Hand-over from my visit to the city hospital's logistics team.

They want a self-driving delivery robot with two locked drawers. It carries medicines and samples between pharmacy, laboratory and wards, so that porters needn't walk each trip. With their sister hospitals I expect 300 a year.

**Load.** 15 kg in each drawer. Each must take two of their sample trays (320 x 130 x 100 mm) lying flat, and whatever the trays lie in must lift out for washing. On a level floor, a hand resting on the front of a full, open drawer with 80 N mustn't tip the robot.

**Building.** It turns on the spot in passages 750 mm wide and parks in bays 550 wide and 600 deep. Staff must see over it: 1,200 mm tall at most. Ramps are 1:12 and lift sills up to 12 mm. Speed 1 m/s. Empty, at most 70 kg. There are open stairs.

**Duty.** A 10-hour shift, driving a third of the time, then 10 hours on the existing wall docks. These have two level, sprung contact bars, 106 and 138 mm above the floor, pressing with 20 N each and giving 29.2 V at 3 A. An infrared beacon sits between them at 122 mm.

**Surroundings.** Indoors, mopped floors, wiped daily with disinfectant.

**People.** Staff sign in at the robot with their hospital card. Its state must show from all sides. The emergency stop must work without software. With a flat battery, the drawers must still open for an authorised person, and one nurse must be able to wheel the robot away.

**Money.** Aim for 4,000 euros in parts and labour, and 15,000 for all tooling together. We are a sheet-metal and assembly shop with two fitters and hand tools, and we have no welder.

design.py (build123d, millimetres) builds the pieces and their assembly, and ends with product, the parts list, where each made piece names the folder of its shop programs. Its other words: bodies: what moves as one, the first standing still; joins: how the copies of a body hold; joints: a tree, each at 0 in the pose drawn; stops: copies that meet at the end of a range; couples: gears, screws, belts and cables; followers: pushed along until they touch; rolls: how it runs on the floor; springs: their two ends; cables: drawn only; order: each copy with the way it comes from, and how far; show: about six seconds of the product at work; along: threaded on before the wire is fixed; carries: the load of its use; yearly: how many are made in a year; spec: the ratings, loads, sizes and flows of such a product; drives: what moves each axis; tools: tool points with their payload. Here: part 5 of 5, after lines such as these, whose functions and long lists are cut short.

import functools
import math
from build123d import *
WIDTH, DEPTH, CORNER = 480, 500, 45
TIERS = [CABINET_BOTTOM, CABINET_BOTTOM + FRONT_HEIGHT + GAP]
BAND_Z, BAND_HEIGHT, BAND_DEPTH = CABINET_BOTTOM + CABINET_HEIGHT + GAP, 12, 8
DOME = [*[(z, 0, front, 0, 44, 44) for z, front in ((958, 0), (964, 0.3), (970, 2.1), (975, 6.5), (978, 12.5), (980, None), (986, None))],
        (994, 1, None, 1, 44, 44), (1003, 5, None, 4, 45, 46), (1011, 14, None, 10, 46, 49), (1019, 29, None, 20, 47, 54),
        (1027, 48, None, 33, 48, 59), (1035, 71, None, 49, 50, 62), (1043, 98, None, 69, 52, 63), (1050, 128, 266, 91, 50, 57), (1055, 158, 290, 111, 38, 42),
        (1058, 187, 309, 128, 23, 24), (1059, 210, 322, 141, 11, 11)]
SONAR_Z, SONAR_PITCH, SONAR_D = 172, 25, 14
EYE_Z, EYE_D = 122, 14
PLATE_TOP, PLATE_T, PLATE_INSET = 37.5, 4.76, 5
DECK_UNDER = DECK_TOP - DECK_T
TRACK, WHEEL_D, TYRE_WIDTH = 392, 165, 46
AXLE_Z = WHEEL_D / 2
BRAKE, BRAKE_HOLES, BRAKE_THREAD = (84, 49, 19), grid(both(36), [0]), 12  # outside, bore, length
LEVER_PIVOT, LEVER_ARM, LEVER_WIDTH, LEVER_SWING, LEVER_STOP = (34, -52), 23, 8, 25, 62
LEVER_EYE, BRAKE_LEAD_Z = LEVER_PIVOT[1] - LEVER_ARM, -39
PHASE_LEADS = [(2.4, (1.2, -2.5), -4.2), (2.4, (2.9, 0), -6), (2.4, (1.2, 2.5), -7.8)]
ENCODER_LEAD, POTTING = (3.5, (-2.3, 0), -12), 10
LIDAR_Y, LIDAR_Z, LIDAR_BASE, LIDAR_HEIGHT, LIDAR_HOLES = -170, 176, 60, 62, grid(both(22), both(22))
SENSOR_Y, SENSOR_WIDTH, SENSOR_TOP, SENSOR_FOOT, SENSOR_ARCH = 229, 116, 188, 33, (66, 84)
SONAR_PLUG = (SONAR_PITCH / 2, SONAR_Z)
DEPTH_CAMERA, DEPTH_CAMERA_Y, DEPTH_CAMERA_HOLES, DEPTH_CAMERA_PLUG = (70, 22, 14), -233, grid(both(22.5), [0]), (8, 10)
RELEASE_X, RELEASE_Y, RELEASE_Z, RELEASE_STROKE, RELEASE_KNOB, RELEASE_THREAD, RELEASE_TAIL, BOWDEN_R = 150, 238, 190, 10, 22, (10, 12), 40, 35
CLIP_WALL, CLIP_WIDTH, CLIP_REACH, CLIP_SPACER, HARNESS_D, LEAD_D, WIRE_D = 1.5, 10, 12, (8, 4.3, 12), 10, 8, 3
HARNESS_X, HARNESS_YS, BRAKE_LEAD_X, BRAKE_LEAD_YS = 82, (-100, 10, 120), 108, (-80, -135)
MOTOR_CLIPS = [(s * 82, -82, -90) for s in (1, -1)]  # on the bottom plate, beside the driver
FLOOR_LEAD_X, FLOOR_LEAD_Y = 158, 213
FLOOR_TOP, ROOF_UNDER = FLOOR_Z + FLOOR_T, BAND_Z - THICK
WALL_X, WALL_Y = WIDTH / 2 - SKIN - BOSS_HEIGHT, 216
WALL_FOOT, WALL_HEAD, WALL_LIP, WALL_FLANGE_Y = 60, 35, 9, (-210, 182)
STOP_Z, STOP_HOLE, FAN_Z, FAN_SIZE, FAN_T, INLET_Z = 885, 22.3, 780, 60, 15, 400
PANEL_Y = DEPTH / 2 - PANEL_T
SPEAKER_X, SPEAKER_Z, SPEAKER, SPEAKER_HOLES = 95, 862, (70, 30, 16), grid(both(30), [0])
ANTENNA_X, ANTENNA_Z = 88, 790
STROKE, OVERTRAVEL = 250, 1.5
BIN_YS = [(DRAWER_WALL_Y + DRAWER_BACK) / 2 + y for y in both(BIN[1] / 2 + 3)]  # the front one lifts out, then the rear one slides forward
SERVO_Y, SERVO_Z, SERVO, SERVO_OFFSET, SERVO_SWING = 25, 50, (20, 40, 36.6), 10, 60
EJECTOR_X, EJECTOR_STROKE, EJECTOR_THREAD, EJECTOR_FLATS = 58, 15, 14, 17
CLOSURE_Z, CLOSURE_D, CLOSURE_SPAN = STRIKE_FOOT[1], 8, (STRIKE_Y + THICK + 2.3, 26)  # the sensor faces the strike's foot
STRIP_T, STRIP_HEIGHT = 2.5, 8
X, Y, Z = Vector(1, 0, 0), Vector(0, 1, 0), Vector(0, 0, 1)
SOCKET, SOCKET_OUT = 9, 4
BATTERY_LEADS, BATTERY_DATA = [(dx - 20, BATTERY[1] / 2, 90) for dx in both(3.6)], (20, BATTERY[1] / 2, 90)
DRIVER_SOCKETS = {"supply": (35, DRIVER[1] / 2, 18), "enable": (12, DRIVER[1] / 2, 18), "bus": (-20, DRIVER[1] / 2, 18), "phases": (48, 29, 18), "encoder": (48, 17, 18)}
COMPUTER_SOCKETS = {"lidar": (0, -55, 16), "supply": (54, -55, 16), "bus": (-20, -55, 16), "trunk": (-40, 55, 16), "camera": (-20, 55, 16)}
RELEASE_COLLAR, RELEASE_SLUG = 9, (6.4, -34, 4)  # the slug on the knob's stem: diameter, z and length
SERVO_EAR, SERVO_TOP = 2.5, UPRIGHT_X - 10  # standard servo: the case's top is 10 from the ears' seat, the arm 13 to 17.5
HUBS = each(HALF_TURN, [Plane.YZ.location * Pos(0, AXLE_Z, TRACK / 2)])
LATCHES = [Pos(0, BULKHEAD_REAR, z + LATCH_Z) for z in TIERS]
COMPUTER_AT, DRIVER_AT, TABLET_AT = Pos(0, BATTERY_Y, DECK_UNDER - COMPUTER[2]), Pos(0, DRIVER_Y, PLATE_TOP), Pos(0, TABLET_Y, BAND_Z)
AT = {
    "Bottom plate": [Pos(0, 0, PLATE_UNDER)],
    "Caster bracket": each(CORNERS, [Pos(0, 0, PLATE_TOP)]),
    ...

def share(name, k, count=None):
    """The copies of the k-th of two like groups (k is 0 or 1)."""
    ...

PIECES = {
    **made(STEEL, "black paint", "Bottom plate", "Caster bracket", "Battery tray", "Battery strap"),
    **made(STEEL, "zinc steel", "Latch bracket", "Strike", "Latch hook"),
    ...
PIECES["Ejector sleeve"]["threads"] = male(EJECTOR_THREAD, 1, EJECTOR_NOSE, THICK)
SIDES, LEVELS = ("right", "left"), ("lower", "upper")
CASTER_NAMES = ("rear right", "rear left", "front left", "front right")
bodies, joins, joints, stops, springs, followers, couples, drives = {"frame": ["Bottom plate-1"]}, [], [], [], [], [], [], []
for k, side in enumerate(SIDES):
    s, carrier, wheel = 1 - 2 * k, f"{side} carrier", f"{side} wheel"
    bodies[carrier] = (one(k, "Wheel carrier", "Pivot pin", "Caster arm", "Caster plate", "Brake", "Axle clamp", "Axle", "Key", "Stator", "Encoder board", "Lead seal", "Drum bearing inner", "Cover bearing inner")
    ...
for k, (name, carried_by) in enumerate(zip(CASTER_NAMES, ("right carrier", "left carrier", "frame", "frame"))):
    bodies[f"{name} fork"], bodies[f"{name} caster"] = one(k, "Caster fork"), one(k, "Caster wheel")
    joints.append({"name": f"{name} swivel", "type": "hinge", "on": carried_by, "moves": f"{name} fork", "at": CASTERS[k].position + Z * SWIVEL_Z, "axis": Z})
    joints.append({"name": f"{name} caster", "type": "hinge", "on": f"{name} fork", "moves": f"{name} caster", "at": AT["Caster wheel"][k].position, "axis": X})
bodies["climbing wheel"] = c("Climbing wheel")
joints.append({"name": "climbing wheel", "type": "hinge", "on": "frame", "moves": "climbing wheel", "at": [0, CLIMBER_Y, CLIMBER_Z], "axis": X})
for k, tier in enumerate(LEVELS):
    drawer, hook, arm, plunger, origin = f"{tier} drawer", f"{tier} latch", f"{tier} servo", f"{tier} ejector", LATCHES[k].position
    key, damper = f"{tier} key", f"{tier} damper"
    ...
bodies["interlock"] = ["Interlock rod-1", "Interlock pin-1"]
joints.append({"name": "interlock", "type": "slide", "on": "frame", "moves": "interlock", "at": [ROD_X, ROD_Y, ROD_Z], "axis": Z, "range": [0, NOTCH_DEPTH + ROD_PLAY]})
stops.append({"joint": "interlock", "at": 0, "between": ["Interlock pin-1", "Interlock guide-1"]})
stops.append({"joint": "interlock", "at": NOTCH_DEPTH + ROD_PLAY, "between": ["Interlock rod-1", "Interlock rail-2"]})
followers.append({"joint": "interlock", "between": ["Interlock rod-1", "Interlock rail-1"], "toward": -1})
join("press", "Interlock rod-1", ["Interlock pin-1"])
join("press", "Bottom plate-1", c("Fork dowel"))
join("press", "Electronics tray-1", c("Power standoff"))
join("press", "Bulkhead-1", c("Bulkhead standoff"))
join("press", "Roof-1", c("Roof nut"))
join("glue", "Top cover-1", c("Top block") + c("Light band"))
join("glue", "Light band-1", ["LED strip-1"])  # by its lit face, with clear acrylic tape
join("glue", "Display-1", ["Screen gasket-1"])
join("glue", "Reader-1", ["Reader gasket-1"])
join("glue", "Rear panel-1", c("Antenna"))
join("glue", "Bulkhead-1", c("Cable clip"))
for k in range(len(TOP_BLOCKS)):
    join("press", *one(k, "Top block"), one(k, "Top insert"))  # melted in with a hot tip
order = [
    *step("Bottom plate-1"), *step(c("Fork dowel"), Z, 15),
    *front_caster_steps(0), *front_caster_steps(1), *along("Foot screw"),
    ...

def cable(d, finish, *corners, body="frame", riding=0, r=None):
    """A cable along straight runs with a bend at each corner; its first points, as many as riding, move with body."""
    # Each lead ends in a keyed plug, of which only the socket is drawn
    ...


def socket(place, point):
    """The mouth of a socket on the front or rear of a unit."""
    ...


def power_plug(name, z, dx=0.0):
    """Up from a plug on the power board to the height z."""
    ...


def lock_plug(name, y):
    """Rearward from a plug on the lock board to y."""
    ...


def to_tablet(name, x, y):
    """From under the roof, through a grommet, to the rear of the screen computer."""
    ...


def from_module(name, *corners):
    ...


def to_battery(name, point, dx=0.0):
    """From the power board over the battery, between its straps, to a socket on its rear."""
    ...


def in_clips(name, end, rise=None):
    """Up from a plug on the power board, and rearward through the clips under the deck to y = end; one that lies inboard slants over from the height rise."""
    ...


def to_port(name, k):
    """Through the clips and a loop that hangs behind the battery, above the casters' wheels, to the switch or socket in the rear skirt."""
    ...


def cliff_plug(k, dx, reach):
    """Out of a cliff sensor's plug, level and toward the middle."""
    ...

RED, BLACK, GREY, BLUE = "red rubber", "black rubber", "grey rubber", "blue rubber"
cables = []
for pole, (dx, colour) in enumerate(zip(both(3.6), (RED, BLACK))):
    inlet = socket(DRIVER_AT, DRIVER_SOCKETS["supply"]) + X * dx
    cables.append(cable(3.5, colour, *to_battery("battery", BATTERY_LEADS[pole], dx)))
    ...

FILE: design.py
for k, side in enumerate(SIDES):
    s = 1 - 2 * k
    mouths = {name: (DRIVER_AT * Pos(*DRIVER_SOCKETS[name])).position + X * SOCKET_OUT for name in ("phases", "encoder")}
    clip, runs = Vector(*MOTOR_CLIPS[0][:2], PLATE_TOP + CLIP_SPACER[2] + CLIP_WALL + LEAD_D / 2), []
    for name, colour, (d, (y, dz), rise) in [*zip(["phases"] * 3, (RED, BLUE, BLACK), PHASE_LEADS), ("encoder", GREY, ENCODER_LEAD)]:
        x, z, held = 104.5 - y, AXLE_Z + dz, clip + Vector(0, y, dz) * 0.95
        mouth = mouths[name] + Vector(0, y - PHASE_LEADS[0][1][0] if name == "phases" else 0, dz)
        runs.append((d, colour, [(TRACK / 2 + rise, y, AXLE_Z + 24.4), (TRACK / 2 + rise, y, z), (x, y, z), (x, -20, z), (x, -56, held.Z), (x, held.Y, held.Z), held - X * 9, mouth + X * 6, mouth]))
    x, z, top = TRACK / 2 + BRAKE_LEAD_Z, AXLE_Z + BRAKE[0] / 2, DECK_UNDER - CLIP_WALL - WIRE_D / 2
    foot, above = power_plug("right brake", 145)
    runs.append((WIRE_D, BLACK, [(x, 0, z), (x, 0, z + 40), (x, -54, z + 40), (BRAKE_LEAD_X, -54, z + 40), (BRAKE_LEAD_X, -54, top), (BRAKE_LEAD_X, -165, top), above, foot]))
    cables += [cable(d, colour, *[(s * px, py, pz) for px, py, pz in run], body=f"{side} carrier", riding=4 if d != WIRE_D else 2) for d, colour, run in runs]
    ferrule, tail = (HUBS[k] * Pos(0, LEVER_STOP, LEVER_EYE)).position, (AT["Release control"][k] * Pos(0, 0, -RELEASE_TAIL)).position
    eye, slug = (HUBS[k] * Pos(0, LEVER_PIVOT[0] + 2.5, LEVER_EYE)).position, (AT["Release control"][k] * Pos(0, 0, RELEASE_SLUG[1])).position
    sheath = cable(4, BLACK, ferrule, (ferrule.X, 0, tail.Z), (ferrule.X, 60, tail.Z), (tail.X, 160, tail.Z), tail, body=f"{side} carrier", riding=2, r=BOWDEN_R)
    wire = [[f"{side} brake lever", eye, Z], [f"{side} carrier", ferrule - Z * 9, Z], *sheath["through"], [f"{side} brake release", slug, Y]]
    cables += [sheath, {"d": 1.5, "finish": "stainless steel", "through": wire}]

for k, tier in enumerate(LEVELS):
    origin = LATCHES[k].position
    lead, tail = origin + (SERVO_TOP + SERVO[2], SERVO_Y, SERVO_Z + 20), origin + (EJECTOR_X, CLOSURE_SPAN[1], CLOSURE_Z)
    foot, out = lock_plug(f"{tier} servo", 216)
    cables.append(cable(3, BLACK, foot, out, (94, out.Y, out.Z), (94, lead.Y, lead.Z), lead))
    foot, out = lock_plug(f"{tier} sensor", 228)
    cables.append(cable(3, GREY, foot, out, (106, out.Y, out.Z), (106, out.Y, tail.Z), (tail.X, out.Y, tail.Z), tail))
    s = 2 * k - 1
    loop = [(125, PANEL_Y - SPEAKER[2], SPEAKER_Z), (125, 216, SPEAKER_Z), (135, 216, 740), (135, 196, 740), (135, 196, 830), (117, 206, 890)]
    cables.append(cable(2.5, RED, *[(s * x, y, z) for x, y, z in loop], *to_tablet(f"{SIDES[1 - k]} speaker", s * 117, 206)))
    loop = [(ANTENNA_X, y, z) for y, z in ((PANEL_Y - 1.5, ANTENNA_Z), (234, ANTENNA_Z), (234, 720), (213, 720), (213, 810))] + [(110, 213, 880)]
    cables.append(cable(1.5, BLACK, *[(s * x, y, z) for x, y, z in loop], *to_tablet(f"{SIDES[1 - k]} antenna", s * 110, 213)))

nav = {name: socket(COMPUTER_AT, point) for name, point in COMPUTER_SOCKETS.items()}
bus, NAV_Z = socket(DRIVER_AT, DRIVER_SOCKETS["bus"]), nav["bus"].Z
supply_foot, supply_out = lock_plug("supply", 224)
floor_x, floor_z = WALL_FOOT + 2.5 - WALL_X, FLOOR_TOP + 2  # the gap between the feet of wall and bulkhead
enable, lead_z = socket(DRIVER_AT, DRIVER_SOCKETS["enable"]), FLOOR_TOP + CLIP_WALL + WIRE_D / 2
cables += [
    cable(5, BLACK, nav["lidar"], (0, LIDAR_Y + LIDAR_BASE / 2 + SOCKET_OUT, NAV_Z)),
    cable(3, GREY, *to_battery("battery data", BATTERY_DATA)),
    cable(4, BLACK, *power_plug("computer", NAV_Z), (nav["supply"].X, -70, NAV_Z), nav["supply"]),
    cable(3, BLUE, nav["bus"], (bus.X, -40, NAV_Z), (bus.X, -40, bus.Z), bus),
    cable(3, "yellow rubber", *power_plug("enable", 153), (enable.X, -38, 153), (enable.X, -38, enable.Z), enable),

    cable(3.5, BLACK, nav["camera"], (nav["camera"].X, 205, NAV_Z), (-104, 205, NAV_Z), (-104, 205, 277), (-104, 229, 277), (floor_x, 229, 277), (floor_x, 203, 277),
          (floor_x, 203, floor_z), (floor_x, -185, floor_z), (0, -185, floor_z), (0, DEPTH_CAMERA_Y + DEPTH_CAMERA_PLUG[0] / 2, floor_z)),
    cable(WIRE_D, GREY, *in_clips("cliff", 146, 150), (-113, 174, 190), (-113, 193, 190), (-113, 193, 270), (-143, 193, 270), *reversed(cliff_plug(2, 1.6, 16))),
    cable(WIRE_D, GREY, *cliff_plug(2, -1.6, 13), (-100, FLOOR_LEAD_Y + 4, lead_z + 2), (-85, FLOOR_LEAD_Y, lead_z), (85, FLOOR_LEAD_Y, lead_z), *reversed(cliff_plug(3, 1.6, 13))),
    cable(WIRE_D, GREY, *cliff_plug(3, -1.6, 13), (-floor_x, 196, lead_z), (-floor_x, 150, lead_z), (FLOOR_LEAD_X, 110, lead_z), (FLOOR_LEAD_X, -150, lead_z), *reversed(cliff_plug(0, 1.6, 35))),
    cable(WIRE_D, GREY, *cliff_plug(0, -1.6, 18), *reversed(cliff_plug(1, 1.6, 18))),
    cable(3, GREY, *power_plug("front sonar", 136), (SONAR_PLUG[0], -209, 154), (SONAR_PLUG[0], -209, SONAR_Z), (SONAR_PLUG[0], 6 - SENSOR_Y, SONAR_Z)),
    cable(2.5, GREY, *power_plug("eye", EYE_Z), (0, -208, EYE_Z), (0, 12 - SENSOR_Y, EYE_Z)),
    cable(3, GREY, *in_clips("rear sonar", 165), (HARNESS_X, 198, SONAR_Z), (-SONAR_PLUG[0], 198, SONAR_Z), (-SONAR_PLUG[0], SENSOR_Y - 6, SONAR_Z)),
    cable(4, RED, *to_port("charger", 1)),
    cable(4, BLACK, *to_port("switch", 0)),
    cable(5, RED, *in_clips("trunk", 140), (-113, 178, 172), (-113, 207, 172), (-113, 207, 340), (-105, 224, 385), (-105, 224, supply_out.Z), supply_out + X * 5, supply_foot + X * 5),
    cable(4, "yellow rubber", *in_clips("stop", 134), (-120, 170, 183), (-117, 200, 183), (-117, 200, 700), (-120, 222, 760), (-120, 222, 828), (0, 222, 828), (0, 222, STOP_Z - 7)),
    cable(5, BLUE, nav["trunk"], (nav["trunk"].X, 194, NAV_Z), (-106, 194, NAV_Z), (-106, 194, 600), (-104, 202, 850), *to_tablet("trunk", -104, 202)),
    cable(4, RED, *lock_plug("computer", 216), (-61, 207, 850), *to_tablet("supply", -61, 207)),
    cable(3, BLUE, *lock_plug("link", 216), (-50, 202, 850), *to_tablet("link", -50, 202)),
    cable(2.5, BLACK, *lock_plug("light", 216), (-53, 213, 850), (-53, 213, 960), (-53, 130, 960), (-27, 130, 960), (-27, 240.5, 960),
          (-27, 240.5, BAND_Z + (BAND_HEIGHT + STRIP_HEIGHT) / 2)),
    cable(2.5, BLACK, *lock_plug("fan", 237), (-42, 237, 560), (-42, 237, 690), (-22, 237, 725), (-22, 237, FAN_Z - FAN_SIZE / 2)),
    cable(4, BLACK, *from_module("display", (-20, -80))),
    cable(3, BLACK, *from_module("camera", (0, -150))),
    cable(3, BLACK, *from_module("reader", (40, -90))),
]

product = {
    "name": "Hospital delivery robot with two drawers",
    "yearly": 300,
    "pieces": PIECES, "bodies": bodies, "joins": joins, "joints": joints, "stops": stops, "springs": springs, "followers": followers,
    "couples": couples, "drives": drives, "cables": cables, "order": order,
    "rolls": {"along": -Y, "wheels": [[f"{side} wheel", f"Tyre-{k + 1}"] for k, side in enumerate(SIDES)] + [[f"{name} caster", f"Caster wheel-{k + 1}"] for k, name in enumerate(CASTER_NAMES)]},
    "tools": [{"on": f"Drawer tray-{k + 1}", "at": [0, sum(BIN_YS) / 2, z + 100], "payload_kg": 15} for k, z in enumerate(TIERS)],
    "carries": [{"on": share("Bin", k), "newtons": 150} for k in (0, 1)],
    "show": [
        {"light": True, "seconds": 0.2},
        {"move": {"roll": 600}, "seconds": 1.6},
        {"move": {"upper servo": SERVO_SWING}, "seconds": 0.3},
        {"move": {"upper drawer": STROKE}, "seconds": 0.9},
        {"move": {"upper drawer": 0}, "seconds": 0.8},
        {"move": {"upper servo": 0, "lower servo": SERVO_SWING}, "seconds": 0.3},
        {"move": {"lower drawer": STROKE}, "seconds": 0.9},
        {"move": {"lower drawer": 0}, "seconds": 0.8},
        {"move": {"lower servo": 0}, "seconds": 0.3},
    ],
    "spec": {"size": [WIDTH, None, DOME[-1][0]], "grams": 55000, "volts": 25.6, "run_hours": 10},
}
